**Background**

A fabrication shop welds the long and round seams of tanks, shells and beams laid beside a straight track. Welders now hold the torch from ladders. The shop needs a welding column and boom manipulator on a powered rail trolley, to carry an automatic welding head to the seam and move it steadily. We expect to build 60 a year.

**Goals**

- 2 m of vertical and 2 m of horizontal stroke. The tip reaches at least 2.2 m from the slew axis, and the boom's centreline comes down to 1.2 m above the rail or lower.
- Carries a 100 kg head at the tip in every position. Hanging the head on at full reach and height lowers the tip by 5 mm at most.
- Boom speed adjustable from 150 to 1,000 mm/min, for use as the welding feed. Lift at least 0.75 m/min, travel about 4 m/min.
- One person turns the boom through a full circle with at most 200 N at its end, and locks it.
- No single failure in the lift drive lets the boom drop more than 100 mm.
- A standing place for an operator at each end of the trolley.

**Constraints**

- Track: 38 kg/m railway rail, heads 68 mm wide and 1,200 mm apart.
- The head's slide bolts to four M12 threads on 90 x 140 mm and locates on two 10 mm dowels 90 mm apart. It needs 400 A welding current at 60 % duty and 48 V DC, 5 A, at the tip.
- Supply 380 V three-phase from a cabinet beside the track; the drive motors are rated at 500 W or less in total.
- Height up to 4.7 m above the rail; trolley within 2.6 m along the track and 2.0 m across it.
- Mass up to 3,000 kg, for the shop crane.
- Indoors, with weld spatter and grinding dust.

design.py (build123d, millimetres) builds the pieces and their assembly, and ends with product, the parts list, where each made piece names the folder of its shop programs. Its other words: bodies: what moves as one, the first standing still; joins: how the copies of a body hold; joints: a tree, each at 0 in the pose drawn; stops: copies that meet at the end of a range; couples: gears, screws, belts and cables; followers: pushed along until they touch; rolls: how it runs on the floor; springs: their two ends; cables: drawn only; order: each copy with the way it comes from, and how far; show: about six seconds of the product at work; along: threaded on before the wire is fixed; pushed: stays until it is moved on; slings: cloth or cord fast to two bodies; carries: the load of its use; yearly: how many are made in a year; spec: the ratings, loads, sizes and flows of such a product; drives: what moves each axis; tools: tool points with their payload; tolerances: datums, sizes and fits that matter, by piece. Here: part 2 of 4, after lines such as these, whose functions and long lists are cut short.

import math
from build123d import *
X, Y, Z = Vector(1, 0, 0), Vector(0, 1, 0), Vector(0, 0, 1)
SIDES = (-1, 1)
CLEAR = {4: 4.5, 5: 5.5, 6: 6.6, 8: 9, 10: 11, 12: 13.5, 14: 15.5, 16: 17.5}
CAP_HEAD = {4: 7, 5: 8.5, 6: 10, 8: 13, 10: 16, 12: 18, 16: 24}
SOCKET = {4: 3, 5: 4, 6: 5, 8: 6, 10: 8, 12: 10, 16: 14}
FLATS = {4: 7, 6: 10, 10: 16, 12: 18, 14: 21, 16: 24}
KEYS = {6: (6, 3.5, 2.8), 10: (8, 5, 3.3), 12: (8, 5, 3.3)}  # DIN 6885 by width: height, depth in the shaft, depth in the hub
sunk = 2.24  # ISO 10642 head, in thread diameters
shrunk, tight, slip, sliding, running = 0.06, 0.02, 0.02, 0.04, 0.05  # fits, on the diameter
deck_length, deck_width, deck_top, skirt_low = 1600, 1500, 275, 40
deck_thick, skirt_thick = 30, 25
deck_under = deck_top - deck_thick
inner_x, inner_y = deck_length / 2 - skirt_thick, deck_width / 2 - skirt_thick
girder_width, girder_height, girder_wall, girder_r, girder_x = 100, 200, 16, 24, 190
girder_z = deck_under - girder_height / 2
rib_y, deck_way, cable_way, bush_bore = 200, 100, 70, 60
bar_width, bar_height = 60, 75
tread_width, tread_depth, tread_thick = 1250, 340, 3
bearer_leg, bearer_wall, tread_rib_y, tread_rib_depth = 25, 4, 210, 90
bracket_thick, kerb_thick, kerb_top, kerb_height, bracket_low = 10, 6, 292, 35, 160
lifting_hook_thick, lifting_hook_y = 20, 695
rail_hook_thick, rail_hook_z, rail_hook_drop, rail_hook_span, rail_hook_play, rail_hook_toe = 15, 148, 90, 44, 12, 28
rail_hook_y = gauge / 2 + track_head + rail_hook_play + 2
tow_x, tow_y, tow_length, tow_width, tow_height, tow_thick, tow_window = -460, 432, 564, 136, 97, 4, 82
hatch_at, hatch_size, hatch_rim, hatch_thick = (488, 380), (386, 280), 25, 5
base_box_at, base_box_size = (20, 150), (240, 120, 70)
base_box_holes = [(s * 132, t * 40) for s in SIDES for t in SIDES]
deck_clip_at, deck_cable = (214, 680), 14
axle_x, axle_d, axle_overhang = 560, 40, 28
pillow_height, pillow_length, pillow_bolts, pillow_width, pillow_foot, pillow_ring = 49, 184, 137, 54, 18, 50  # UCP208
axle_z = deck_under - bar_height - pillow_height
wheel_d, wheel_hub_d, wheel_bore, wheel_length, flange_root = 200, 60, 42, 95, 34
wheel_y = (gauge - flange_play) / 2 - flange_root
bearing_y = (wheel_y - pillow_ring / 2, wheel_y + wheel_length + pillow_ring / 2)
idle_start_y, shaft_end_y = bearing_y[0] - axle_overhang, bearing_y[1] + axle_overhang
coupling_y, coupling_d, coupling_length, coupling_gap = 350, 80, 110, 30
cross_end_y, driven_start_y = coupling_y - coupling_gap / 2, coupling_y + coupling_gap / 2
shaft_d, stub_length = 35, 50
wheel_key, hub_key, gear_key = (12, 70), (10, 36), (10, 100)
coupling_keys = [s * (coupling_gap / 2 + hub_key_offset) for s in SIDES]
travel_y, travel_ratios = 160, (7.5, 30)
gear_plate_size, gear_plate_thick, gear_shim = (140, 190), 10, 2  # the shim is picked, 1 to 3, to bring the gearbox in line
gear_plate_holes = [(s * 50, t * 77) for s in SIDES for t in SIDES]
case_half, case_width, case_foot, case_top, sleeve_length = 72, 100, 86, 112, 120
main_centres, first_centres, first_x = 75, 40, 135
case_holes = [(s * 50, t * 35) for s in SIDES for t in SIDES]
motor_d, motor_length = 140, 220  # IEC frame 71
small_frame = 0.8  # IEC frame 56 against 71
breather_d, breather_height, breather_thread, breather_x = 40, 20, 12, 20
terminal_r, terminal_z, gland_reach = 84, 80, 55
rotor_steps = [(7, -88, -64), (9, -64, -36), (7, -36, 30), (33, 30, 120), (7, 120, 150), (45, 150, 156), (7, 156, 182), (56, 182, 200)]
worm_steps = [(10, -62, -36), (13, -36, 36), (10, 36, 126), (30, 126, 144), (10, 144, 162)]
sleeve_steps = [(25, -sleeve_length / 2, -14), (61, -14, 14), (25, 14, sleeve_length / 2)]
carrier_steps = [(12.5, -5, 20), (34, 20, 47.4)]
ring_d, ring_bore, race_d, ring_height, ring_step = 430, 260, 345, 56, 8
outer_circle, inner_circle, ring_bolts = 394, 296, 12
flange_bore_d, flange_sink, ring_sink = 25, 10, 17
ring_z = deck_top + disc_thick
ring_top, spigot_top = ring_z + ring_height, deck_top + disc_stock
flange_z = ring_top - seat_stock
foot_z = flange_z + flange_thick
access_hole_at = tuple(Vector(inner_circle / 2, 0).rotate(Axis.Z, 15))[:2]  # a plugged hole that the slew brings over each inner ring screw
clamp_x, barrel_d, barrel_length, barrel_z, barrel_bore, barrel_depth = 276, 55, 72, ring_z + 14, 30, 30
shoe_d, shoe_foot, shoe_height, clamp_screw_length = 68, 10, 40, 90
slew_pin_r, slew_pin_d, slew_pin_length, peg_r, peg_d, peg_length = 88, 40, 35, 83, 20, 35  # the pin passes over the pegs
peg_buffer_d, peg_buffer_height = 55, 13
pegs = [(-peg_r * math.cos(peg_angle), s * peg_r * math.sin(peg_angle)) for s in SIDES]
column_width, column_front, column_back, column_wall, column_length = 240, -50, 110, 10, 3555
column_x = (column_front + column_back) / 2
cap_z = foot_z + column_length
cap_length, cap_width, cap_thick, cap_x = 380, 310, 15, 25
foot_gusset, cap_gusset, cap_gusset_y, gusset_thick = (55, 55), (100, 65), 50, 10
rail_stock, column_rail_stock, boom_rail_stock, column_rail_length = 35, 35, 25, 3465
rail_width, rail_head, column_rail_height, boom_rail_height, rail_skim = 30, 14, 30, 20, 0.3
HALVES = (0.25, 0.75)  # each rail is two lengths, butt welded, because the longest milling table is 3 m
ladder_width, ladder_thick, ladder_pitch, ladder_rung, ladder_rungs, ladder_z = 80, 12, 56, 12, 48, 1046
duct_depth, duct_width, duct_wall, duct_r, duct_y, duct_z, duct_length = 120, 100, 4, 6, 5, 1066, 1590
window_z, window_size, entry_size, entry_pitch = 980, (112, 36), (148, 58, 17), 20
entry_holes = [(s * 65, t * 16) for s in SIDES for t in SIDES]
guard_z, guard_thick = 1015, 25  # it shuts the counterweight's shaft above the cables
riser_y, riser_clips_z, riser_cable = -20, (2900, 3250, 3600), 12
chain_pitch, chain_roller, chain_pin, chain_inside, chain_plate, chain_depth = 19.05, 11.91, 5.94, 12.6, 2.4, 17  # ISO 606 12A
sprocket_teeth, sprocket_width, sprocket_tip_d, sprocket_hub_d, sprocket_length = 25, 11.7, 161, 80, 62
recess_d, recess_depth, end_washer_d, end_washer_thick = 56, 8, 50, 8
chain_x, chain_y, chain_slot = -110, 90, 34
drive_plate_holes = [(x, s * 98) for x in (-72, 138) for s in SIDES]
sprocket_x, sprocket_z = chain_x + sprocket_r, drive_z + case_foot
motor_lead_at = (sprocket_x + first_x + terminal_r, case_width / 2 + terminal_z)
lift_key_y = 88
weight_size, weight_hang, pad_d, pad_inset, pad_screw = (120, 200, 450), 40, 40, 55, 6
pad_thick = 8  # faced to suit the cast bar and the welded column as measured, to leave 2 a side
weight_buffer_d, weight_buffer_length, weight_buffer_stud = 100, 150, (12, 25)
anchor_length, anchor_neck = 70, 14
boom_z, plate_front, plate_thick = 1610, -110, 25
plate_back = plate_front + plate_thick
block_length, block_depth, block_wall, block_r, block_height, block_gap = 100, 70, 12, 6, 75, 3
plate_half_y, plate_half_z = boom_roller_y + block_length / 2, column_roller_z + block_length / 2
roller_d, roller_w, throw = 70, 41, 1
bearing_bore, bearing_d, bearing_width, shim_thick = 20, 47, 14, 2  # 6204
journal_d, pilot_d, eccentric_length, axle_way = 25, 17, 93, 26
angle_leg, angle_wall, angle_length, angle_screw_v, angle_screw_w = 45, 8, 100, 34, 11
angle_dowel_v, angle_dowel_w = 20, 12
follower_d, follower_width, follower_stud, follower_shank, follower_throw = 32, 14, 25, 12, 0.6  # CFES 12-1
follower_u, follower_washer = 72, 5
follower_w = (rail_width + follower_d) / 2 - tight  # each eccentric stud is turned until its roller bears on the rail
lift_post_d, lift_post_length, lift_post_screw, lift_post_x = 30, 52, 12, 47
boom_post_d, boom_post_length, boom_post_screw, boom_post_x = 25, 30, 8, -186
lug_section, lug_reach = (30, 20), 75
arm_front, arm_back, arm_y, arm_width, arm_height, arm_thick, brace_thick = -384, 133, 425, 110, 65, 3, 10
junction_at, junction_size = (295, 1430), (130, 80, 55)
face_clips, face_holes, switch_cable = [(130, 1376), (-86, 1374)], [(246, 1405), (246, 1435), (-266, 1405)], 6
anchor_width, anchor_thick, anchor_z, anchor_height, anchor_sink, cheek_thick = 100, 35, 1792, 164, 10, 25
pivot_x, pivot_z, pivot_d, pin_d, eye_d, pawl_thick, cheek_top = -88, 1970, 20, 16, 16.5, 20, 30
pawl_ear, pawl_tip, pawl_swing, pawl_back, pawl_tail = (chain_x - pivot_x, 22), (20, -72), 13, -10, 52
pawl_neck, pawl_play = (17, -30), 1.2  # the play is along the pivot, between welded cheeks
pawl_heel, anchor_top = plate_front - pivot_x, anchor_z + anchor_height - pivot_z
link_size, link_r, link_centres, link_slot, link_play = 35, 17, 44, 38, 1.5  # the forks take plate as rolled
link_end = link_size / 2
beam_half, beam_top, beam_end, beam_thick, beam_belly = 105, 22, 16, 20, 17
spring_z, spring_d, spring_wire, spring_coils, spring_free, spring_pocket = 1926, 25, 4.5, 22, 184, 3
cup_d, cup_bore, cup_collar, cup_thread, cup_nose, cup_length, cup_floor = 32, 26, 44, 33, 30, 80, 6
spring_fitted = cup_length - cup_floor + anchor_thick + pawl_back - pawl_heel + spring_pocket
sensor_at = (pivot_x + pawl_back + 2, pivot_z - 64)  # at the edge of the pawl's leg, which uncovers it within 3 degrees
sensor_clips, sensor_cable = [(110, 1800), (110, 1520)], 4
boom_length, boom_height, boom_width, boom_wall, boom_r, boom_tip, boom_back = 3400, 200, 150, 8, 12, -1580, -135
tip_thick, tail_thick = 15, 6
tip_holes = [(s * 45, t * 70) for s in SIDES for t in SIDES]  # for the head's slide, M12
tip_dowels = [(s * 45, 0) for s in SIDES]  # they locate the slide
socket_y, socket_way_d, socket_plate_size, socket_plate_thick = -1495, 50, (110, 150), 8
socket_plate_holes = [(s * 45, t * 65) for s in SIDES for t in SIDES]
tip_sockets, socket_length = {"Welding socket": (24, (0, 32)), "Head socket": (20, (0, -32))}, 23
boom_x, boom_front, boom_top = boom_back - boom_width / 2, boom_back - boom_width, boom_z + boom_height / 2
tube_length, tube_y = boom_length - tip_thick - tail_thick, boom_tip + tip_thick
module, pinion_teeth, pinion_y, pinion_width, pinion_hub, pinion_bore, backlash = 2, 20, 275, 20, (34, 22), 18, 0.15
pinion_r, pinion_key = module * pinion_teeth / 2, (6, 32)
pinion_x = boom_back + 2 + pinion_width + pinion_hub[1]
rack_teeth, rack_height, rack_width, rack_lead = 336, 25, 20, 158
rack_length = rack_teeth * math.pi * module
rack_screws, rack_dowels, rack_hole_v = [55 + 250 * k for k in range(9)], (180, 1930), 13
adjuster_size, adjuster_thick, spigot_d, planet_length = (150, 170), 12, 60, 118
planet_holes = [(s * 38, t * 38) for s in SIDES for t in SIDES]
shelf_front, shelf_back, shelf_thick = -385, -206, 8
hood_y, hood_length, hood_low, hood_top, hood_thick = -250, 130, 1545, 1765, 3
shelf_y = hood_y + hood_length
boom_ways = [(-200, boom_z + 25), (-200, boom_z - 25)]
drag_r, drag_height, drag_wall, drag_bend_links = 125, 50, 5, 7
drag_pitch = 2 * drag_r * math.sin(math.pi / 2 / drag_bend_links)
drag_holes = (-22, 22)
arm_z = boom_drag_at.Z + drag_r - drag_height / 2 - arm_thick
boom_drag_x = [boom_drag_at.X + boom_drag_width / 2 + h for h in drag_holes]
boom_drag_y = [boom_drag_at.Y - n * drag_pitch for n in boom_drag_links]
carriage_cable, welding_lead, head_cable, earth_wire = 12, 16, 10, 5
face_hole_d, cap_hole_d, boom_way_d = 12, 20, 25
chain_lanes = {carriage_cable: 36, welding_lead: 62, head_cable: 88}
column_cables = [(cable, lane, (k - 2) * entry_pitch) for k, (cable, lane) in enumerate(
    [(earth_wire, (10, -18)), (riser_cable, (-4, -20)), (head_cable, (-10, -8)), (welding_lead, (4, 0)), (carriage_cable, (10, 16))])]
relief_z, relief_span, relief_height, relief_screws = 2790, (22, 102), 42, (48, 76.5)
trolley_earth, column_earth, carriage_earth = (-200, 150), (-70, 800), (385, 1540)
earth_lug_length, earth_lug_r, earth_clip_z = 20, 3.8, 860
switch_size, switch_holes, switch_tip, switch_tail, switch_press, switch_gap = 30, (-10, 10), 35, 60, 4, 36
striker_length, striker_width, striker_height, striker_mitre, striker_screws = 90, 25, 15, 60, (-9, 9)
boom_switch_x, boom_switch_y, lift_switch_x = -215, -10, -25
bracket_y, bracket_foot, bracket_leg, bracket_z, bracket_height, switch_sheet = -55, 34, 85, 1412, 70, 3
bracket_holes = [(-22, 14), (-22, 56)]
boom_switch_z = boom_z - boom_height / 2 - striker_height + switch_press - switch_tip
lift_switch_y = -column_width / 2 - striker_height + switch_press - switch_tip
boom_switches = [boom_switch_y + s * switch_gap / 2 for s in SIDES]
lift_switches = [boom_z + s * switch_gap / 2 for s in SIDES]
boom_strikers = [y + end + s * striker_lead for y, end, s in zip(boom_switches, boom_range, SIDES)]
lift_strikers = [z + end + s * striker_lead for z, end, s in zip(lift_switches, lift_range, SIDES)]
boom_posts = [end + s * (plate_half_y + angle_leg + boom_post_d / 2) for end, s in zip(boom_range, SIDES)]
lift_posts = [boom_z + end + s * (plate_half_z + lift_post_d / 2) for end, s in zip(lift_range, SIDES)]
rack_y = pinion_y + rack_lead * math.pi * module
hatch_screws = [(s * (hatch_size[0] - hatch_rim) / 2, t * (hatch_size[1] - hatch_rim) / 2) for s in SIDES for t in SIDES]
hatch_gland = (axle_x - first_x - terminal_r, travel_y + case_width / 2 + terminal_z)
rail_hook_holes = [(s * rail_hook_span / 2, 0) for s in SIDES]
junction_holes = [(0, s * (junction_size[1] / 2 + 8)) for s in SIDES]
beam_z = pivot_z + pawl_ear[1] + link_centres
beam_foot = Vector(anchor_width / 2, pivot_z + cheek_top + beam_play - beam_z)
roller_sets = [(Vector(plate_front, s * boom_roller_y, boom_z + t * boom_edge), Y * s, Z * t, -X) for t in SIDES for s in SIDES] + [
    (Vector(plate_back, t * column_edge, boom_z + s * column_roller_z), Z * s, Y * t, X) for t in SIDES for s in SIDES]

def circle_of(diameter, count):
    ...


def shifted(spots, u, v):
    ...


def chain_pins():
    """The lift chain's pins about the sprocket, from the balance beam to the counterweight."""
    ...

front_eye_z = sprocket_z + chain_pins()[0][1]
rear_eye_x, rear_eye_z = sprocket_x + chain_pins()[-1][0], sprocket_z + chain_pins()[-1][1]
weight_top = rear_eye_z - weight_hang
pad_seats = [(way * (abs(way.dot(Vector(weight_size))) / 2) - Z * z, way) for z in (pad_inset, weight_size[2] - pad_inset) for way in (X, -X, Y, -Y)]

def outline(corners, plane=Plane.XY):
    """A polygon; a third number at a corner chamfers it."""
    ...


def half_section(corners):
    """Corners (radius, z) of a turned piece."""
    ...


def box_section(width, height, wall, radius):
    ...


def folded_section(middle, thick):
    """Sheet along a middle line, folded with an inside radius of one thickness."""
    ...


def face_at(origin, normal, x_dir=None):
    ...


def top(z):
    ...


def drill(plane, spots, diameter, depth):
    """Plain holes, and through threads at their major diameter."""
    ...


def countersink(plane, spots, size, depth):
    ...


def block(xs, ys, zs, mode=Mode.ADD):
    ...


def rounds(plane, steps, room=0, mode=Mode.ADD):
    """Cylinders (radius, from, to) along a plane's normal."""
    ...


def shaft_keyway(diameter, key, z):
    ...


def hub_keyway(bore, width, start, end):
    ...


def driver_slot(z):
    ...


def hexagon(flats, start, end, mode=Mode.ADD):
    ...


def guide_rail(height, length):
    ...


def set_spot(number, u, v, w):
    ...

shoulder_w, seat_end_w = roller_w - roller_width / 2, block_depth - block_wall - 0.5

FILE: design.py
def cheek(sensed):
    low = boom_z + plate_half_z + 3 - pivot_z
    with BuildPart() as plate:
        with BuildSketch() as side:
            add(outline([(pawl_heel, low), (pawl_tip[0], low), (pawl_tip[0], cheek_top), (pawl_heel - 12, cheek_top), (pawl_heel - anchor_thick + 5, anchor_top), (pawl_heel, anchor_top)]))
            back, front = side.vertices().group_by(Axis.Y)[-1].sort_by(Axis.X)
            fillet(back, 10)
            fillet(side.vertices().sort_by_distance(front)[0], 22)
        extrude(amount=cheek_thick)
        drill(top(cheek_thick), [(0, 0)], pivot_d, cheek_thick)
        if sensed:
            drill(top(cheek_thick), shifted([sensor_at], -pivot_x, -pivot_z), 12, cheek_thick)
    return plate.part


def make_cheek():
    return cheek(False)


def make_sensor_cheek():
    return cheek(True)


def pawl_outline():
    """Chain pull on the ear holds the heel against the anchor block. Swung out, the sole lies flat on a rung and the tail on the block."""
    (tip_x, tip_z), (ear_x, ear_z), slope = pawl_tip, pawl_ear, math.tan(math.radians(pawl_swing))
    sole = (tip_x - 16, tip_z + 16 * slope)
    tail = tuple(Vector(-pawl_tail, anchor_top).rotate(Axis.Z, -pawl_swing))[:2]
    throat = (pawl_heel, tail[1] - (pawl_heel - tail[0]) * slope)
    heel_z = spring_z - pivot_z + cup_thread / 2 + 2
    with BuildSketch() as side:
        add(outline([(pawl_back, tip_z), (sole[0] - 8, tip_z), sole, pawl_tip, (tip_x, tip_z + 6), pawl_neck, (19, -12), (19, 12), (ear_x + 12, ear_z + 17), (ear_x - 12, ear_z + 17),
                     (tail[0], 10), tail, throat, (pawl_heel, heel_z), (pawl_back, heel_z)]))
        fillet(side.vertices().filter_by(lambda v: tip_z + 8 < v.Y and (v.X > 0 or v.Y > 0) or abs(v.X - sole[0]) < 0.01), 8)
        fillet([side.vertices().sort_by_distance(corner)[0] for corner in (throat, (pawl_back, heel_z))], 3.5)
    return side.sketch


def make_pawl():
    with BuildPart() as pawl:
        extrude(pawl_outline(), amount=pawl_thick / 2, both=True)
        drill(top(pawl_thick / 2), [(0, 0)], pivot_d, pawl_thick)
        drill(top(pawl_thick / 2), [pawl_ear], eye_d, pawl_thick)
        drill(face_at((pawl_back, spring_z - pivot_z, 0), -X), [(0, 0)], cup_bore, spring_pocket)
    return pawl.part


def make_hanger_link():
    half, fork = link_size / 2, (pawl_thick + link_play) / 2
    with BuildPart() as link:
        block((-half, half), (-half, half), (-link_end, link_centres + link_end))
        fillet(link.edges().filter_by(Axis.Y).group_by(Axis.Z)[0], link_r)
        fillet(link.edges().filter_by(Axis.X).group_by(Axis.Z)[-1], link_r)
        block((-half, half), (-fork, fork), (-link_end, link_slot - link_end), Mode.SUBTRACT)
        block((-fork, fork), (-half, half), (link_centres + link_end - link_slot, link_centres + link_end), Mode.SUBTRACT)
        drill(face_at(Y * half, Y), [(0, 0)], pin_d, link_size)
        drill(face_at((half, 0, link_centres), X), [(0, 0)], pin_d, link_size)
    return link.part


def make_balance_beam():
    under = beam_top - beam_end
    half = [(link_size / 2 + 5, -beam_belly), (beam_foot.X - 20, beam_foot.Y), (beam_foot.X, beam_foot.Y), (chain_y - 12, under), (beam_half, under), (beam_half, beam_top)]
    with BuildPart() as beam:
        extrude(outline(half + [(-y, z) for y, z in reversed(half)]), amount=beam_thick)
        drill(top(beam_thick), [(0, 0)], eye_d, beam_thick)
        drill(face_at((0, beam_top, beam_thick / 2), Y), [(s * chain_y, 0) for s in SIDES], CLEAR[10], beam_end)
    return beam.part


E_CLIP = (12, 23, 1.3)  # DIN 6799: groove, outside, thickness
clip_play, groove_play, pivot_washer = 0.7, 0.1, 3


def clevis_pin(diameter, grip, washer=0):
    """A pin that is thicker than its clip's seat steps down under a washer."""
    r, seat, (groove, _, thick) = (diameter - running) / 2, (pin_d - running) / 2, E_CLIP
    start = grip + washer + clip_play
    end, step = start + thick + groove_play, [(r, grip - clip_play, 0.5), (seat, grip - clip_play)] if washer else []
    with BuildPart() as pin:
        revolve(half_section([(0, -4), (r + 3, -4, 1), (r + 3, 0), (r, 0), *step, (seat, start), (groove / 2, start), (groove / 2, end), (seat, end), (seat, end + 3.5, 1), (0, end + 3.5)]), Axis.Z)
    return pin.part


def make_pivot_pin():
    return clevis_pin(pivot_d, anchor_width, pivot_washer)


def make_link_pin():
    return clevis_pin(pin_d, link_size)


spacer_d, spacer_length = 25, (anchor_width - pawl_thick - pawl_play) / 2 - cheek_thick


def make_pawl_spacer():
    with BuildPart() as spacer:
        revolve(half_section([(pivot_d / 2, 0, 0.5), (spacer_d / 2, 0, 0.5), (spacer_d / 2, spacer_length, 0.5), (pivot_d / 2, spacer_length, 0.5)]), Axis.Z)
    return spacer.part


def make_spring_cup():
    r, bore, collar, body = cup_thread / 2, cup_bore / 2, cup_collar / 2, cup_d / 2
    with BuildPart() as cup:
        revolve(half_section([(bore, -cup_nose), (r, -cup_nose, 1), (r, -3), (r - 1.2, -3), (r - 1.2, 0), (collar, 0, 0.5), (collar, 8, 1), (body, 8), (body, cup_length, 2),
                              (0, cup_length), (0, cup_length - cup_floor), (bore, cup_length - cup_floor)]), Axis.Z)
        driver_slot(cup_length)
    return cup.part


def make_pawl_spring():
    # The room that its coils take
    with BuildPart() as spring:
        with BuildSketch():
            Circle(spring_d / 2)
            Circle(spring_d / 2 - spring_wire, mode=Mode.SUBTRACT)
        extrude(amount=spring_fitted)
    return spring.part


# ---------------------------------------------------------------- boom

def make_boom_tube():
    """Along z from the tip; x is across the boom and y points down."""
    under = face_at((-boom_x, boom_height / 2, -tube_y), Y, -X)
    back, front = (face_at((s * boom_width / 2, 0, -tube_y), X * s, Z) for s in (1, -1))
    with BuildPart() as tube:
        extrude(box_section(boom_width, boom_height, boom_wall, boom_r), amount=tube_length)
        drill(under, [(-boom_post_x, y) for y in boom_posts], boom_post_screw, boom_wall)
        drill(under, [(switch_size / 2 - boom_switch_x, y + s) for y in boom_strikers for s in striker_screws], 5, boom_wall)
        drill(back, [(rack_y - s, pinion_r + rack_hole_v) for s in (*rack_screws, *rack_dowels)], 6, boom_wall)
        drill(back, shifted(socket_plate_holes, socket_y, 0), 5, boom_wall)
        drill(back, [(socket_y + y, -z) for _, (y, z) in tip_sockets.values()], socket_way_d, boom_wall)
        drill(front, [(y, boom_z - z) for y, z in boom_ways], boom_way_d, boom_wall)
    return tube.part


def make_boom_rail():
    return guide_rail(boom_rail_height, tube_length / 2)


def make_tip_plate():
    with BuildPart() as plate:
        with BuildSketch():
            RectangleRounded(boom_width, boom_height, boom_r)
        extrude(amount=tip_thick)
        drill(top(tip_thick), tip_holes, 12, tip_thick)
        drill(top(tip_thick), tip_dowels, 10, tip_thick)
    return plate.part


def make_socket_plate():
    with BuildPart() as plate:
        with BuildSketch():
            RectangleRounded(*socket_plate_size, 8)
        extrude(amount=socket_plate_thick)
        countersink(top(socket_plate_thick), socket_plate_holes, 5, socket_plate_thick)
        for thread, spot in tip_sockets.values():
            drill(top(socket_plate_thick), [spot], thread, socket_plate_thick)
    return plate.part


def make_tail_plate():
    with BuildPart() as plate:
        with BuildSketch():
            RectangleRounded(boom_width, boom_height, boom_r)
        extrude(amount=tail_thick)
    return plate.part


def make_shelf():
    with BuildPart() as shelf:
        block((shelf_front - boom_x, shelf_back - boom_x), (0, boom_tip + boom_length - shelf_y), (0, shelf_thick))
        drill(top(shelf_thick), [(x - boom_x, boom_drag_y[0] - shelf_y) for x in boom_drag_x], 6, shelf_thick)
    return shelf.part


def make_hood():
    """Leads the cables from the drag chain into the boom; drawn about the boom's upper front edge."""
    front, low, high = shelf_front - boom_front + hood_thick / 2, hood_low - boom_top + hood_thick / 2, hood_top - boom_top - hood_thick / 2
    with BuildPart() as hood:
        extrude(folded_section([(0, low), (front, low), (front, high), (shelf_back - boom_front, high)], hood_thick), amount=hood_length - hood_thick, dir=Z)
    return hood.part


def make_hood_end():
    front, back, low, high = shelf_front - boom_front, shelf_back - boom_front, hood_low - boom_top, hood_top - boom_top
    with BuildPart() as end:
        extrude(outline([(0, low), (0, 0), (back, 0), (back, high), (front, high), (front, low)]), amount=hood_thick)
    return end.part


def make_rack():
    """Along x, with its pitch line on the axis and its teeth toward +y."""
    lean, pitch = math.tan(math.radians(20)), math.pi * module
    root, crest = (pitch / 4 + backlash / 2 + rise * module * lean for rise in (-1.25, 1))
    gaps = [(k * pitch + dx, y) for k in range(rack_teeth + 1) for dx, y in ((-crest, module), (-root, -1.25 * module), (root, -1.25 * module), (crest, module))]
    with BuildPart() as rack:
        extrude(outline([(0, module - rack_height), (0, -1.25 * module), *gaps[2:-2], (rack_length, -1.25 * module), (rack_length, module - rack_height)]), amount=rack_width)
        countersink(top(rack_width), [(x, -rack_hole_v) for x in rack_screws], 6, rack_width)
        drill(top(rack_width), [(x, -rack_hole_v) for x in rack_dowels], 6, rack_width)
    return rack.part


def pinion_outline():
    angle, step = math.radians(20), 360 / pinion_teeth
    base, root, tip = pinion_r * math.cos(angle), pinion_r - 1.25 * module, pinion_r + module
    involute = lambda a: math.tan(a) - a
    half = lambda r: (math.pi * module - backlash) / 4 / pinion_r + involute(angle) - involute(math.acos(min(base / r, 1)))
    flank = [Vector(r, 0).rotate(Axis.Z, math.degrees(half(r))) for r in (root, *(base + (tip - base) * (k / 5) ** 1.5 for k in range(6)))]
    with BuildSketch() as sketch:
        with BuildLine():
            for k in range(pinion_teeth):
                rise, fall, onward = ([Vector(p.X, s * p.Y).rotate(Axis.Z, turn * step) for p in flank] for s, turn in ((-1, k), (1, k), (-1, k + 1)))
                for side in (rise, fall):
                    Line(*side[:2])
                    Spline(*side[1:])
                RadiusArc(rise[-1], fall[-1], -tip)
                RadiusArc(fall[0], onward[0], -root)
        make_face()
    return sketch.sketch


pinion_screw_z = 9


def make_pinion():
    length = pinion_hub[1] + pinion_width
    with BuildPart() as pinion:
        Cylinder(pinion_hub[0] / 2, pinion_hub[1], align=(Align.CENTER, Align.CENTER, Align.MIN))
        with BuildSketch(top(pinion_hub[1])):
            add(pinion_outline())
        extrude(amount=pinion_width)
        drill(top(length), [(0, 0)], pinion_bore, length)
        hub_keyway(pinion_bore, pinion_key[0], 0, length)
        drill(face_at((-pinion_hub[0] / 2, 0, pinion_screw_z), -X), [(0, 0)], 6, pinion_hub[0] / 2)
    return pinion.part


# ---------------------------------------------------------------- bought units


def make_pillow_block():
    """UCP208, its foot toward +x."""
    with BuildPart() as housing:
        Cylinder(pillow_height, 36)
        block((0, pillow_height), (-44, 44), (-18, 18))
        block((pillow_height - pillow_foot, pillow_height), (-pillow_length / 2, pillow_length / 2), (-pillow_width / 2, pillow_width / 2))
        drill(face_at(X * pillow_height, X), [(s * pillow_bolts / 2, 0) for s in SIDES], 17, pillow_foot)
        rounds(Plane.XY, [(26.5, -25, 25), (32, -6, 6)], running, Mode.SUBTRACT)
    return housing.part


def make_pillow_ring():
    with BuildPart() as ring:
        rounds(Plane.XY, [(26.5, -pillow_ring / 2, pillow_ring / 2), (32, -6, 6)])
        Cylinder(axle_d / 2, pillow_ring, mode=Mode.SUBTRACT)
    return ring.part


def make_coupling():
    """Oldham coupling: its disc slides on the tongues of two hubs, which takes up what the welded frame is out of line."""
    half, inner = coupling_length / 2, coupling_gap / 2
    with BuildPart() as coupling:
        rounds(Plane.XY, [(coupling_d / 2, -half, -inner), (coupling_d / 2 - 1, -inner, inner), (coupling_d / 2, inner, half)])
        for s in SIDES:
            drill(face_at(Z * s * half, Z * s), [(0, 0)], shaft_d, half - inner + 1)
            hub_keyway(shaft_d, hub_key[0], s * inner, s * half)
        drill(face_at(X * coupling_d / 2, X), [(0, z) for z in coupling_keys], 8, coupling_d / 2)
    return coupling.part


def worm_case(way):
    """Both housings of a double worm gearbox; the first stage lies toward +x and up (way 1) or toward -x and down (way -1)."""
    half, first_z = case_width / 2, main_centres + way * first_centres
    worm, across = face_at(Z * main_centres, X * way), face_at(Vector(), Y)
    with BuildPart() as case:
        block((-case_half, case_half), (-half, half), (-case_foot, case_top))
        chamfer(case.edges().filter_by(Axis.Y), 8)
        for z in range(-60, 100, 22):
            block((-way * case_half, way * (4 - case_half)), (12 - half, half - 12), (z, z + 12), Mode.SUBTRACT)
        rounds(across, [(66, -half - 5, half + 5)])
        rounds(worm, [(24, -case_half - 4, 0), (36, 0, first_x)])
        block((way * (first_x - 35), way * (first_x + 35)), (-42, 42), (main_centres - way * 38, first_z + way * 20))
        rounds(face_at((way * first_x, 0, first_z), Y), [(19, -46, half - 6), (45, half - 6, half)])
        rounds(across, sleeve_steps, running, Mode.SUBTRACT)
        rounds(worm, worm_steps, running, Mode.SUBTRACT)
        rounds(worm, worm_steps[1::2], 2, Mode.SUBTRACT)
        rounds(face_at((way * first_x, half, first_z), Y), rotor_steps[:3], running, Mode.SUBTRACT)
        drill(face_at(Z * (-case_foot if way > 0 else case_top), -Z * way), case_holes, 10, 18)
        if way > 0:
            drill(top(case_top), [(breather_x, 0)], breather_thread, 10)
    return case.part


def make_breather():
    with BuildPart() as breather:
        rounds(Plane.XY, [(breather_d / 2, 5, breather_height)])
        fillet(breather.edges().sort_by(Axis.Z)[-1], 12)
        hexagon(17, 0, 5)
        rounds(Plane.XY, [(breather_thread / 2, -8, 0)])
    return breather.part


def make_worm_shaft():
    with BuildPart() as shaft:
        rounds(Plane.XY, worm_steps)
    return shaft.part


def make_output_sleeve():
    with BuildPart() as sleeve:
        rounds(Plane.XY, sleeve_steps)
        Cylinder(shaft_d / 2, sleeve_length, mode=Mode.SUBTRACT)
        hub_keyway(shaft_d, gear_key[0], -sleeve_length / 2, sleeve_length / 2)
    return sleeve.part


def motor(gland_way, size=1):
    r, length = motor_d / 2, motor_length
    with BuildPart() as stator:
        revolve(half_section([(0, 0), (52, 0), (52, 10), (r - 10, 18), (r - 10, 135), (r, 135), (r, length), (0, length)]), Axis.Z)
        fillet(stator.edges().sort_by(Axis.Z)[-1], 25)
        fan_r, fan_start, fan_end = rotor_steps[-1]
        revolve(half_section([(r - 10, 135), (r - 2, 135), (r - 2, fan_end), (fan_r, fan_end), (fan_r, fan_start), (r - 10, fan_start)]), Axis.Z, mode=Mode.SUBTRACT)
        with Locations((0, 0, 85)), PolarLocations(r - 6.5, 24):
            Box(12, 3, 128)
        with BuildSketch(top(fan_end)), PolarLocations(30, 12):
            SlotOverall(26, 6)  # the fan's grille
        extrude(amount=length - fan_end, mode=Mode.SUBTRACT)
        block((r - 14, terminal_r + 20), (-35, 35), (terminal_z - 35, terminal_z + 35))
        rounds(face_at((terminal_r, 0, terminal_z), gland_way), [(12, 0, gland_reach)])
        rounds(Plane.XY, rotor_steps[2:], running, Mode.SUBTRACT)
        scale(by=size, about=(0, 0, 0))
    return stator.part


def sized(steps, size):
    return [[size * value for value in step] for step in steps]


def rotor(size=1):
    with BuildPart() as shaft:
        rounds(Plane.XY, sized(rotor_steps, size))
    return shaft.part


def make_planetary_case():
    with BuildPart() as case:
        with BuildSketch():
            RectangleRounded(100, 100, 10)
        extrude(amount=14)
        rounds(Plane.XY, [(spigot_d / 2 - running, -5, 0), (45, 0, planet_length)])
        rounds(Plane.XY, carrier_steps, running, Mode.SUBTRACT)
        rounds(top(planet_length), sized(rotor_steps[:3], small_frame), running, Mode.SUBTRACT)
        drill(top(14), planet_holes, 8, 14)
    return case.part


planet_x = plate_back + adjuster_thick
pinion_key_x = pinion_x - 21


def make_planet_carrier():
    with BuildPart() as carrier:
        rounds(Plane.XY, [((pinion_bore - slip) / 2, pinion_x - pinion_hub[1] - pinion_width + 1 - planet_x, pinion_x - planet_x), (12, pinion_x - planet_x, 0), *carrier_steps])
        shaft_keyway(pinion_bore, pinion_key, pinion_key_x - planet_x)
    return carrier.part


def make_inner_ring():
    high = ring_height - ring_step
    with BuildPart() as ring:
        revolve(half_section([(ring_bore / 2, 0, 1), (race_d / 2 - 1, 0), (race_d / 2 - 1, high), (ring_bore / 2, high, 1)]), Axis.Z)
        with Locations((0, 0, ring_height / 2)):
            Torus(race_d / 2, 10)  # the row of balls
        drill(top(high), circle_of(inner_circle, ring_bolts), CLEAR[16], high)
        drill(top(high), circle_of(inner_circle, ring_bolts), 26, ring_sink)
    return ring.part


def make_outer_ring():
    with BuildPart() as ring:
        revolve(half_section([(race_d / 2 + 1, ring_step), (ring_d / 2, ring_step, 1), (ring_d / 2, ring_height, 1), (race_d / 2 + 1, ring_height)]), Axis.Z)
        with Locations((0, 0, ring_height / 2)):
            Torus(race_d / 2, 10.1, mode=Mode.SUBTRACT)
        drill(top(ring_height), circle_of(outer_circle, ring_bolts), 16, 32)
        rounds(Plane.XZ.rotated((0, 0, 15)).shift_origin((0, 0, ring_height / 2)), [(6, ring_d / 2 - 2, ring_d / 2 + 5), (3.2, ring_d / 2, ring_d / 2 + 13)])  # grease nipple
    return ring.part


def link_places(pins):
    return [Location(((a[0] + b[0]) / 2, (a[1] + b[1]) / 2, 0), (0, 0, math.degrees(math.atan2(b[1] - a[1], b[0] - a[0])))) for a, b in zip(pins, pins[1:])]


def make_roller_chain():
    # Plates, rollers and pins in one solid
    pins, inside = chain_pins(), chain_inside / 2
    with BuildPart() as plate:
        with BuildSketch():
            Rectangle(chain_pitch, 12)
            with Locations(*[(s * chain_pitch / 2, 0) for s in SIDES]):
                Circle(chain_depth / 2)
        extrude(amount=chain_plate / 2, both=True)
    with BuildPart() as chain:
        with Locations(*[place * Pos(0, 0, s * (inside + chain_plate * (1.5 - k % 2))) for k, place in enumerate(link_places(pins)) for s in SIDES]):
            add(plate.part)
        with Locations(*pins[1:-1]):
            Cylinder(chain_roller / 2, chain_inside)
        with Locations(*pins):
            Cylinder(chain_pin / 2, chain_inside + 4 * chain_plate + 3)
    return chain.part


def make_chain_anchor():
    with BuildPart() as anchor:
        rounds(face_at(Vector(), Y), [(8, -6, 6)])
        block((-8, 8), (-6, 6), (-anchor_neck, 0))
        rounds(Plane.XY, [(5, -anchor_length, -anchor_neck)])
        drill(face_at(Y * 6, Y), [(0, 0)], 6, 12)
    return anchor.part


def drag_chain(width, links, feet):
    """A loop about z with both runs toward -x; each ends in a foot on its -y (-1) or +y (1) side."""
    # Links, cross bars and feet in one solid, without the feet's combs for cable ties
    bend = [(drag_r * math.sin(k * math.pi / drag_bend_links), -drag_r * math.cos(k * math.pi / drag_bend_links)) for k in range(drag_bend_links + 1)]
    pins = [(-k * drag_pitch, -drag_r) for k in range(links[0], 0, -1)] + bend + [(-k * drag_pitch, drag_r) for k in range(1, links[1] + 1)]
    bar_y, layer = (drag_height - drag_wall) / 2, drag_wall * 0.6
    with BuildPart() as cheek_plate:
        with BuildSketch():
            SlotCenterToCenter(drag_pitch, drag_height)
        extrude(amount=layer / 2, both=True)
    with BuildPart() as chain:
        with Locations(*[place * Pos(0, 0, width / 2 + s * (width / 2 - layer * (0.5 + k % 2))) for k, place in enumerate(link_places(pins)) for s in SIDES]):
            add(cheek_plate.part)
        for first in (0, 1):
            with Locations(*[place * Pos(0, s * bar_y, width / 2) for place in link_places(pins)[first::2] for s in SIDES]):
                Box(drag_pitch / 2, drag_wall, width - 2 * layer * (1 + first))
        for (x, y), side in zip((pins[0], pins[-1]), feet):
            block((x - 15, x + 15), (y + side * (bar_y - drag_wall / 2), y + side * drag_height / 2), (0, width))
            drill(face_at((x, y + side * drag_height / 2, width / 2), Y * side), [(0, h) for h in drag_holes], CLEAR[6], drag_wall)
    return chain.part


def make_side_roller_stud():
    """Its head stands off its shank toward +x."""
    with BuildPart() as stud:
        rounds(Plane((follower_throw, 0, 0)), [(10.5, -follower_width - 1.2, -follower_width - 0.6), (8, -follower_width - 0.6, -0.6), (10.5, -0.6, 0)])
        rounds(Plane.XY, [(6 - slip / 4, 0, follower_shank), (6, follower_shank, follower_stud)])
        hexagon(6, follower_stud - 4, follower_stud, Mode.SUBTRACT)
    return stud.part


def make_side_roller():
    with BuildPart() as ring:
        revolve(half_section([(8.02, -follower_width - 0.55), (follower_d / 2, -follower_width - 0.55, 0.6), (follower_d / 2, -0.65, 0.6), (8.02, -0.65)]), Axis.Z)
    return ring.part


def make_limit_switch():
    """Its back on z = 0 and its plunger toward +y."""
    half = switch_size / 2
    with BuildPart() as switch:
        block((-half, half), (-48, 8), (0, switch_size))
        rounds(face_at(Z * half, Y), [(8, -switch_tail, -48), (10, 8, 18)])
        rounds(face_at(Z * half, Y), [(4, -2, 18)], running, Mode.SUBTRACT)
        drill(top(switch_size), [(h, 0) for h in switch_holes], CLEAR[4], switch_size)
    return switch.part


def make_switch_plunger():
    with BuildPart() as plunger:
        rounds(face_at(Z * switch_size / 2, Y), [(4, 4, switch_tip - 5)])
        rounds(Plane((0, switch_tip - 5, switch_size / 2)), [(5, -2.5, 2.5)])
    return plunger.part


sensor_length, sensor_nut = 55, 4


def make_pawl_sensor():
    with BuildPart() as sensor:
        rounds(Plane.XY, [(6, 0, sensor_length - 10), (4.5, sensor_length - 10, sensor_length)])
    return sensor.part


def make_junction_box():
    with BuildPart() as box:
        with BuildSketch():
            RectangleRounded(*junction_size[:2], 6)
        extrude(amount=junction_size[2])
        block((-10, 10), (-junction_size[1] / 2 - 15, junction_size[1] / 2 + 15), (0, 3))
        drill(top(3), junction_holes, CLEAR[5], 3)
    return box.part


base_gland_x = 85


def make_socket_box():
    width, height, depth = base_box_size
    with BuildPart() as box:
        with BuildSketch():
            RectangleRounded(width, height, 8)
        extrude(amount=depth)
        block((-width / 2 - 22, width / 2 + 22), (-50, 50), (0, 4))
        block((-100, 20), (-22, 22), (depth, depth + 25))  # 46-pole socket
        block((-92, 12), (-14, 14), (depth + 8, depth + 25), Mode.SUBTRACT)
        rounds(Plane((70, 0, depth)), [(20, 0, 18)])  # welding lead socket
        drill(top(depth + 18), [(70, 0)], 13, 25)
        rounds(face_at((-base_gland_x, 0, depth / 2), Y), [(14, 0, height / 2 + 20)])
        drill(top(4), base_box_holes, CLEAR[6], 4)
    return box.part


def panel_socket(thread):
    with BuildPart() as socket:
        rounds(Plane.XY, [(thread / 2, -socket_length, 0)])
        hexagon(thread + 6, 0, 5)
        drill(top(5), [(0, 0)], thread - 11, 20)
    return socket.part


def make_cable_gland():
    with BuildPart() as gland:
        rounds(Plane.XY, [(12.5, -8, 0), (14, 5, 20)])
        hexagon(30, 0, 5)
        drill(top(20), [(0, 0)], deck_cable + 0.5, 28)
    return gland.part


def cable_clip(cable):
    """A P-clip round a cable along y, its screw toward +x."""
    r, reach = cable / 2 + 0.3, max(cable + 2, 10)
    with BuildPart() as clip:
        rounds(face_at(Z * (r + 1), Y), [(r + 1, -6, 6)])
        block((0, reach + 6), (-6, 6), (0, 2))
        rounds(face_at(Z * (r + 1), Y), [(r, -6, 6)], mode=Mode.SUBTRACT)
        drill(top(2), [(reach, 0)], CLEAR[5], 2)
    return clip.part


def grommet(hole, cable, wall):
    bore, r = cable / 2 + 0.5, hole / 2 + 0.25
    with BuildPart() as bush:
        revolve(half_section([(bore, -wall), (r, -wall, 0.5), (r, 0), (r + 3, 0), (r + 3, 2, 0.5), (bore, 2)]), Axis.Z)
    return bush.part


def make_cable_bush():
    bore, r = bush_bore / 2, cable_way / 2 + 0.25
    with BuildPart() as bush:
        revolve(half_section([(bore, -skirt_thick - 2), (r, -skirt_thick - 2, 0.5), (r, 0), (r + 4, 0), (r + 4, 4), (bore, 4)]), Axis.Z)
        fillet(bush.edges().filter_by(GeomType.CIRCLE).group_by(SortBy.RADIUS)[0], 3)
    return bush.part


def make_entry_frame():
    # Its two halves and five gripping inserts are one solid
    with BuildPart() as frame:
        with BuildSketch():
            RectangleRounded(*entry_size[:2], 6)
        extrude(amount=entry_size[2])
        for cable, _, y in column_cables:
            drill(top(entry_size[2]), [(y, 0)], cable + 0.2, entry_size[2])
        drill(top(entry_size[2]), entry_holes, CLEAR[5], entry_size[2])
    return frame.part


def make_weight_buffer():
    with BuildPart() as buffer:
        rounds(Plane.XY, [(weight_buffer_d / 2, 0, weight_buffer_length)])
        fillet(buffer.edges().sort_by(Axis.Z)[-1], 10)
        rounds(Plane.XY, [(weight_buffer_stud[0] / 2, -weight_buffer_stud[1], 0)])
    return buffer.part


def make_cable_clamp():
    # Its two halves are one solid
    with BuildPart() as clamp:
        block(relief_span, (-12, 12), (0, relief_height))
        for cable, x in chain_lanes.items():
            drill(face_at((x, 12, drag_height / 2), Y), [(0, 0)], cable + 0.2, 24)
        drill(top(relief_height), [(x, 0) for x in relief_screws], CLEAR[5], relief_height)
    return clamp.part


def make_earth_lug():
    with BuildPart() as lug:
        rounds(Plane.XY, [(6, 0, 1)])
        block((0, 12), (-3, 3), (0, 1))
        rounds(face_at(Z * earth_lug_r, X), [(earth_lug_r - 0.2, 9, earth_lug_length)])
        drill(top(1), [(0, 0)], CLEAR[6], 1)
    return lug.part


def make_hole_plug():
    r = axle_way / 2 + 0.5
    with BuildPart() as plug:
        revolve(half_section([(0, 1), (15, 1), (15, 0), (r, 0), (r, -10, 1), (r - 3, -10), (r - 3, -0.5), (0, -0.5)]), Axis.Z)
    return plug.part


# ---------------------------------------------------------------- standard parts

def cap_screw(size, length):
    with BuildPart() as screw:
        revolve(half_section([(0, -length), (size / 2, -length, 0.5), (size / 2, 0), (CAP_HEAD[size] / 2, 0), (CAP_HEAD[size] / 2, size, size / 10), (0, size)]), Axis.Z)
        hexagon(SOCKET[size], 0.45 * size, size, Mode.SUBTRACT)
    return screw.part


def sunk_screw(size, length):
    head = sunk * size / 2
    with BuildPart() as screw:
        revolve(half_section([(0, -length), (size / 2, -length, 0.5), (size / 2, size / 2 - head), (head, 0), (0, 0)]), Axis.Z)
        hexagon(SOCKET[size] - 1 - size // 10, -0.44 * size, 0, Mode.SUBTRACT)
    return screw.part


def hex_bolt(size, length):
    with BuildPart() as bolt:
        revolve(half_section([(0, -length), (size / 2, -length, 0.5), (size / 2, 0), (0, 0)]), Axis.Z)
        hexagon(FLATS[size], 0, 0.63 * size)
    return bolt.part


def set_screw(size, length):
    with BuildPart() as screw:
        revolve(half_section([(0, -length), (size / 2, -length, 0.6), (size / 2, 0), (0, 0)]), Axis.Z)
        hexagon(size / 2, -min(0.39 * length, size), 0, Mode.SUBTRACT)
    return screw.part


def nut(size, height):
    with BuildPart() as part:
        hexagon(FLATS[size], 0, height)
        drill(top(height), [(0, 0)], size, height)
    return part.part


def ring(bore, outside, height):
    with BuildPart() as part:
        revolve(half_section([(bore / 2, 0), (outside / 2, 0), (outside / 2, height), (bore / 2, height)]), Axis.Z)
    return part.part


def dowel(diameter, length):
    with BuildPart() as pin:
        revolve(half_section([(0, 0), (diameter / 2, 0, diameter / 10), (diameter / 2, length, diameter / 10), (0, length)]), Axis.Z)
    return pin.part


def e_clip(groove, outside, thick):
    with BuildPart() as clip:
        with BuildSketch():
            Circle(outside / 2)
            Circle(groove / 2, mode=Mode.SUBTRACT)
            Rectangle(outside, 0.85 * groove, align=(Align.MIN, Align.CENTER), mode=Mode.SUBTRACT)
        extrude(amount=thick)
    return clip.part


def parallel_key(width, length):
    with BuildPart() as key:
        with BuildSketch(Plane(Vector(), x_dir=Z, z_dir=X)):
            SlotOverall(length, width)
        extrude(amount=KEYS[width][0])
    return key.part


# ---------------------------------------------------------------- places of the copies

def at(origin, z=Z, x=None):
    return face_at(origin, z, x).location


def facing_x(x, y=0, z=0):
    """A plate drawn in y and z, from x onward."""
    return at((x, y, z), X, Y)


def facing_y(y, x=0, z=0):
    """A plate drawn in x and z, from y toward the viewer."""
    return at((x, y, z), -Y, X)


def upright(origin, way, thick):
    """A plate that points along a level way, centred on its thickness."""
    normal = way.cross(Z)
    return at(Vector(origin) - normal * thick / 2, normal, way)


def keyed(origin, diameter, key, along, toward):
    return at(Vector(origin) + toward * (diameter / 2 - KEYS[key[0]][1]), along, toward)


def in_set(number, u, v, w):
    return at(set_spot(number, u, v, w), roller_sets[number][3], roller_sets[number][1])


SETS = range(len(roller_sets))
CORNERS = [(s, t) for s in (1, -1) for t in SIDES]  # the driven end first
tread_x, tread_under = deck_length / 2, deck_top - tread_thick
pillow_at = [at((s * axle_x, t * y, axle_z), Y, Z) for s, t in CORNERS for y in bearing_y]
pillow_seats = [at((s * axle_x + k * pillow_bolts / 2, t * y, axle_z + pillow_height - pillow_foot), -Z) for s, t in CORNERS for y in bearing_y for k in SIDES]
travel_at, lift_at = Vector(axle_x, travel_y, axle_z), Vector(sprocket_x, 0, sprocket_z)
travel_motor_at = travel_at + Vector(-first_x, case_width / 2, main_centres - first_centres)
lift_motor_at = lift_at + Vector(first_x, case_width / 2, main_centres + first_centres)
planet_at = Vector(planet_x, pinion_y, boom_z)
boom_motor_at = planet_at + X * planet_length
pivot_at = Vector(pivot_x, 0, pivot_z)
ear_at, beam_at = pivot_at + Vector(pawl_ear[0], 0, pawl_ear[1]), Vector(chain_x, 0, beam_z)
anchor_x = plate_front - anchor_thick
cup_floor_x = anchor_x - cup_length + cup_floor
weight_at = Vector(column_x, 0, weight_top)
side_roller_at = [at(set_spot(k, follower_u, block_gap, roller_w + s * follower_w), roller_sets[k][2], roller_sets[k][1]) for k in SETS for s in SIDES]
bearing_at = [in_set(k, throw, roller_d / 2, shoulder_w + n * (bearing_width + shim_thick)) for k in SETS for n in range(2)]
switch_at = [at((boom_switch_x, y, boom_switch_z), -X, -Y) for y in boom_switches] + [at((lift_switch_x, lift_switch_y, z), X, -Z) for z in lift_switches]
striker_at = [at((boom_switch_x - switch_size / 2, y, boom_z - boom_height / 2), -Z, Y) for y in boom_strikers] + [
    at((lift_switch_x + switch_size / 2, -column_width / 2, z), -Y, Z) for z in lift_strikers]
rack_at = [at((boom_back, rack_y, boom_z + pinion_r), X, -Y)]
lift_post_at = [at((lift_post_x, -column_width / 2, z), -Y) for z in lift_posts]
boom_post_at = [at((boom_post_x, y, boom_z - boom_height / 2), -Z) for y in boom_posts]
socket_box_at = at((base_box_at[0], deck_width / 2, base_box_at[1]), Y, -X)
clip_at = {"Deck clip": ([at((*deck_clip_at, deck_top))], deck_cable),
           "Riser clip": ([at((column_back, riser_y, z), X, Y) for z in riser_clips_z], riser_cable),
           "Face clip": ([at((plate_front, y, z), -X, -Z) for y, z in face_clips], switch_cable),
           "Sensor clip": ([at((plate_back, y, z), X, -Y) for y, z in sensor_clips], sensor_cable),
           "Earth clip": ([at((column_back, column_earth[0], earth_clip_z), X, Y)], earth_wire)}
earth_at = [at((trolley_earth[0], deck_width / 2, trolley_earth[1]), Y, X), at((column_back, *column_earth), X, Z), at((plate_back, *carriage_earth), X, -Z)]

grommet_at = {"Face grommet": ([at((plate_front, y, z), -X) for y, z in face_holes], face_hole_d, switch_cable, plate_thick),
              "Cap grommet": ([at((*motor_lead_at, cap_z + cap_thick))], cap_hole_d, riser_cable, cap_thick),
              "Lead grommet": ([at((boom_front, *boom_ways[0]), -X)], boom_way_d, welding_lead, boom_wall),
              "Head grommet": ([at((boom_front, *boom_ways[1]), -X)], boom_way_d, head_cable, boom_wall)}
relief_at = at((0, column_width / 2, relief_z), Y, X)
socket_plate_at, entry_at = facing_x(boom_back, socket_y, boom_z), facing_x(column_back, 0, window_z)


def on_each(places, spots):
    return [place * Pos(*spot) for place in places for spot in spots]


places = {
    "Deck": [at(Z * deck_under)],
    "Side plate": [facing_y(-inner_y, 0, skirt_low)],
    "Socket side plate": [facing_y(deck_width / 2, 0, skirt_low)],
    "End plate": [at((s * deck_length / 2, 0, skirt_low), X * -s, Y * -s) for s in (1, -1)],
    "Girder": [facing_y(inner_y, s * girder_x, girder_z) for s in SIDES],
    "Rib": [facing_y(s * rib_y + skirt_thick / 2, 0, girder_z) for s in SIDES],
    "Bearing bar": [at((s * axle_x, t * y, deck_under - bar_height), -Z, X * s) for s, t in CORNERS for y in bearing_y],
    "Tread plate": [at((s * tread_x, 0, tread_under), Z, X * s) for s in (1, -1)],
    "Tread bracket": [upright((s * tread_x, t * (tread_width + bracket_thick) / 2, kerb_top), X * s, bracket_thick) for s, t in CORNERS],
    "Tread bearer": [at((s * (tread_x + u), 0, tread_under), (X * s * way).cross(-Z), X * s * way) for s in (1, -1) for u, way in ((0, 1), (tread_depth, -1))],
    "Tread rib": [upright((s * tread_x, t * tread_rib_y, tread_under), X * s, bracket_thick) for s, t in CORNERS],
    "Kerb": [facing_y(0, tread_x + tread_depth + kerb_thick / 2, kerb_top - kerb_height / 2)],
    "Lifting hook": [upright((s * tread_x, t * lifting_hook_y, tread_under), X * s, lifting_hook_thick) for s, t in CORNERS],
    "Rail hook": [upright((s * (inner_x - rail_hook_thick / 2), t * rail_hook_y, rail_hook_z), Y * t, rail_hook_thick) for s, t in CORNERS],
    "Rail hook bolt": [at((s * (inner_x - rail_hook_thick), t * rail_hook_y + y, rail_hook_z), X * -s) for s, t in CORNERS for y, _ in rail_hook_holes],
    "Tow arm": [at((tow_x, tow_y, deck_top), Y, -X)],
    "Tow arm floor": [at((tow_x, tow_y, deck_top))],
    "Tow arm end": [at((tow_x, tow_y + tow_length, deck_top), Y, -X)],
    "Hatch cover": [at((*hatch_at, deck_top))],
    "Hatch screw": on_each([at((*hatch_at, deck_top + hatch_thick))], hatch_screws),
    "Cable gland": [at((*hatch_gland, deck_top + hatch_thick))],
    "Socket box": [socket_box_at],
    "Socket box screw": on_each([socket_box_at * Pos(0, 0, 4)], base_box_holes),
    "Wheel": [at((s * axle_x, t * wheel_y, axle_z), Y * t, Z) for s, t in CORNERS],
    "Driven shaft": [at((axle_x, t * driven_start_y, axle_z), Y * t, Z) for t in SIDES],
    "Idle shaft": [at((-axle_x, t * idle_start_y, axle_z), Y * t, Z) for t in SIDES],
    "Cross shaft": [at((axle_x, 0, axle_z), Y, Z)],
    "Coupling": [at((axle_x, t * coupling_y, axle_z), Y, Z) for t in SIDES],
    "Coupling screw": [at((axle_x, t * coupling_y + y, axle_z + shaft_d / 2 + 3 + 12)) for t in SIDES for y in coupling_keys],
    "Wheel key": [keyed((s * axle_x, t * (wheel_y + wheel_length / 2), axle_z), wheel_bore, wheel_key, Y, Z) for s, t in CORNERS],
    "Hub key": [keyed((axle_x, t * coupling_y + y, axle_z), shaft_d, hub_key, Y, Z) for t in SIDES for y in coupling_keys] + [
        keyed(lift_at + Y * s * lift_key_y, shaft_d, hub_key, Y, -X) for s in SIDES],
    "Gearbox key": [keyed(travel_at, shaft_d, gear_key, Y, Z), keyed(lift_at, shaft_d, gear_key, Y, -X)],
    "Pillow block": pillow_at,
    "Pillow block ring": pillow_at,
    "Pillow block washer": pillow_seats,
    "Pillow block bolt": on_each(pillow_seats, [(0, 0, 2.5)]),
    "Travel gearbox": [at(travel_at)],
    "Travel output": [at(travel_at, Y, Z)],
    "Travel worm shaft": [at(travel_at + Z * main_centres, -X)],
    "Travel motor": [at(travel_motor_at, Y, -X)],
    "Travel rotor": [at(travel_motor_at, Y, -X)],
    "Gearbox plate": [at(travel_at + Z * case_top)],
    "Gearbox shim": [at(travel_at + Z * (case_top + gear_plate_thick))],
    "Travel gearbox screw": on_each([at(travel_at + Z * (case_top + gear_plate_thick))], case_holes),
    "Gearbox plate screw": on_each([at(travel_at + Z * case_top, -Z)], gear_plate_holes),
    "Seat disc": [at(Z * deck_top)],
    "Stop ring": [at(Z * spigot_top)],
    "Stop peg": on_each([at(Z * (spigot_top + peg_buffer_height - peg_length))], pegs),
    "Peg buffer": on_each([at(Z * spigot_top)], pegs),
    "Cable bush": [at((0, inner_y, girder_z), -Y), at((0, rib_y - skirt_thick / 2, girder_z), -Y), at(Z * spigot_top), at(Z * flange_z, -Z)],
    "Slew inner ring": [at(Z * ring_z)],
    "Slew outer ring": [at(Z * ring_z)],
    "Inner ring screw": on_each([at(Z * (ring_top - ring_step - ring_sink))], circle_of(inner_circle, ring_bolts)),
    "Foot flange": [at(Z * flange_z)],
    "Flange screw": on_each([at(Z * (foot_z - flange_sink))], circle_of(outer_circle, ring_bolts)),
    "Slew pin": [at((slew_pin_r, 0, flange_z - slew_pin_length))],
    "Clamp barrel": [at((s * clamp_x, 0, barrel_z)) for s in SIDES],
    "Clamp shoe": [at((s * clamp_x, 0, ring_z)) for s in SIDES],
    "Clamp screw": [at((s * clamp_x, 0, ring_z + shoe_height + clamp_screw_length)) for s in SIDES],
    "Clamp nut": [at((s * clamp_x, 0, barrel_z + barrel_length)) for s in SIDES],
    "Column front": [facing_x(column_front, 0, foot_z)],
    "Column back": [facing_x(column_back - column_wall, 0, foot_z)],
    "Column stop side": [facing_y(column_wall - column_width / 2, 0, foot_z)],
    "Column chain side": [facing_y(column_width / 2, 0, foot_z)],
    "Guard plate": [at((column_x, 0, guard_z))],
    "Column rail": [at((plate_back + roller_w, s * column_width / 2, foot_z + half * column_rail_length), Z, X * s) for s in SIDES for half in HALVES],
    "Foot gusset": [upright((x, y, foot_z), way, gusset_thick) for x, y, way in ((column_front, 0, -X), (column_back, 0, X), (column_x, -column_width / 2, -Y), (column_x, column_width / 2, Y))],
    "Cap": [at(Z * cap_z)],
    "Cap gusset": [upright((x, t * cap_gusset_y, cap_z), way, gusset_thick) * Pos(0, 0, gusset_thick) * Rot(180, 0, 0) for x, way in ((column_front, -X), (column_back, X)) for t in SIDES],
    "Ladder": [facing_x(column_front - ladder_thick, 0, ladder_z)],
    "Cable duct": [at((column_back + duct_depth / 2, duct_y, duct_z))],
    "Entry frame": [entry_at],
    "Entry frame screw": on_each([entry_at * Pos(0, 0, entry_size[2])], entry_holes),
    "Lift stop": lift_post_at,
    "Lift stop screw": on_each(lift_post_at, [(0, 0, lift_post_length - lift_post_screw)]),
    "Striker": striker_at,
    "Striker screw": on_each(striker_at, [(s, 0, striker_height) for s in striker_screws]),
    "Drive plate": [at(Z * (cap_z + cap_thick))],
    "Drive plate screw": [at((x, y, cap_z), -Z) for x, y in drive_plate_holes],
    "Lift gearbox screw": on_each([at((sprocket_x, 0, cap_z + cap_thick), -Z)], case_holes),
    "Lift gearbox": [at(lift_at)],
    "Breather": [at(lift_at + Vector(breather_x, 0, case_top))],
    "Lift output": [at(lift_at, Y, -X)],
    "Lift worm shaft": [at(lift_at + Z * main_centres, X)],
    "Lift motor": [at(lift_motor_at, Y, X)],
    "Lift rotor": [at(lift_motor_at, Y, X)],
    "Lift shaft": [at(lift_at, Y, -X)],
    "Sprocket": [at(lift_at + Y * s * sleeve_length / 2, Y * s, -X) for s in SIDES],
    "End washer": [at(lift_at + Y * s * (sleeve_length / 2 + sprocket_length - recess_depth), Y * s) for s in SIDES],
    "End screw": [at(lift_at + Y * s * (sleeve_length / 2 + sprocket_length - recess_depth + end_washer_thick), Y * s) for s in SIDES],
    "Roller chain 12A": [facing_y(s * chain_y, sprocket_x, sprocket_z) for s in SIDES],
    "Chain anchor": [at((x, s * chain_y, z)) for x, z in ((chain_x, front_eye_z), (rear_eye_x, rear_eye_z)) for s in SIDES],
    "Anchor nut": [at((x, s * chain_y, z), way) for x, z, way in ((chain_x, beam_z + beam_top, Z), (chain_x, beam_z + beam_top - beam_end, -Z), (rear_eye_x, weight_top, Z)) for s in SIDES],
    "Counterweight": [at(weight_at)],
    "Weight buffer": [at(weight_at - Z * weight_size[2], -Z)],
    "Guide pad": [at(weight_at + seat, way) for seat, way in pad_seats],
    "Pad screw": [at(weight_at + seat + way * (pad_thick - 2), way) for seat, way in pad_seats],
    "Carriage plate": [facing_x(plate_front, 0, boom_z)],
    "Roller block": [at(set_spot(k, 0, block_gap, block_depth / 2), away, out.cross(away)) for k, (_, _, away, out) in enumerate(roller_sets)],
    "Roller": [in_set(k, throw, roller_d / 2, roller_w) for k in SETS],
    "Roller bearing outer": bearing_at,
    "Roller bearing inner": bearing_at,
    "Roller shim": on_each(bearing_at, [(0, 0, bearing_width)]),
    "Eccentric axle": [in_set(k, 0, roller_d / 2, 0) for k in SETS],
    "Axle washer": [in_set(k, 0, roller_d / 2, block_depth) for k in SETS],
    "Axle nut": [in_set(k, 0, roller_d / 2, block_depth + 3 + n * 8) for n in range(2) for k in SETS],
    "Hole plug": [at(set_spot(k, 0, roller_d / 2, -plate_thick), -X) for k in SETS[4:]] + [at((*access_hole_at, foot_z))],
    "Side roller angle": [at(set_spot(k, block_length / 2, block_gap, roller_w), along.cross(away), along) for k, (_, along, away, _) in enumerate(roller_sets)],
    "Angle screw": [at(set_spot(k, block_length / 2 + angle_wall, angle_screw_v, roller_w + s * angle_screw_w), roller_sets[k][1]) for k in SETS for s in SIDES],
    "Angle dowel": [at(set_spot(k, block_length / 2 - block_wall, angle_dowel_v, roller_w + s * angle_dowel_w), roller_sets[k][1]) for k in SETS for s in SIDES],
    "Side roller stud": side_roller_at,
    "Side roller": on_each(side_roller_at, [(follower_throw, 0, 0)]),
    "Side roller washer": on_each(side_roller_at, [(0, 0, angle_wall)]),
    "Side roller nut": on_each(side_roller_at, [(0, 0, angle_wall + follower_washer)]),
    "Stop lug": [in_set(k, (block_length - lug_section[0]) / 2, block_gap + lug_section[1] / 2, block_depth) for k in SETS[4:6]],
    "Switch stand": [facing_y(lift_switch_y, (plate_back + lift_switch_x) / 2, boom_z)],
    "Switch bracket": [at((plate_front, bracket_y, bracket_z))],
    "Bracket screw": [at((plate_front - switch_sheet, bracket_y + y, bracket_z + z), -X) for y, z in bracket_holes],
    "Limit switch": switch_at,
    "Switch plunger": switch_at,
    "Switch screw": on_each(switch_at[2:], [(h, 0, switch_size) for h in switch_holes]),
    "Switch bolt": on_each(switch_at[:2], [(h, 0, switch_size) for h in switch_holes]),
    "Switch nut": [at((boom_switch_x + switch_sheet, y + h, boom_switch_z), X) for y in boom_switches for h in switch_holes],
    "Arm brace": [facing_x(plate_back, 0, arm_z)],
    "Cable arm": [facing_x(arm_front, arm_y, arm_z)],
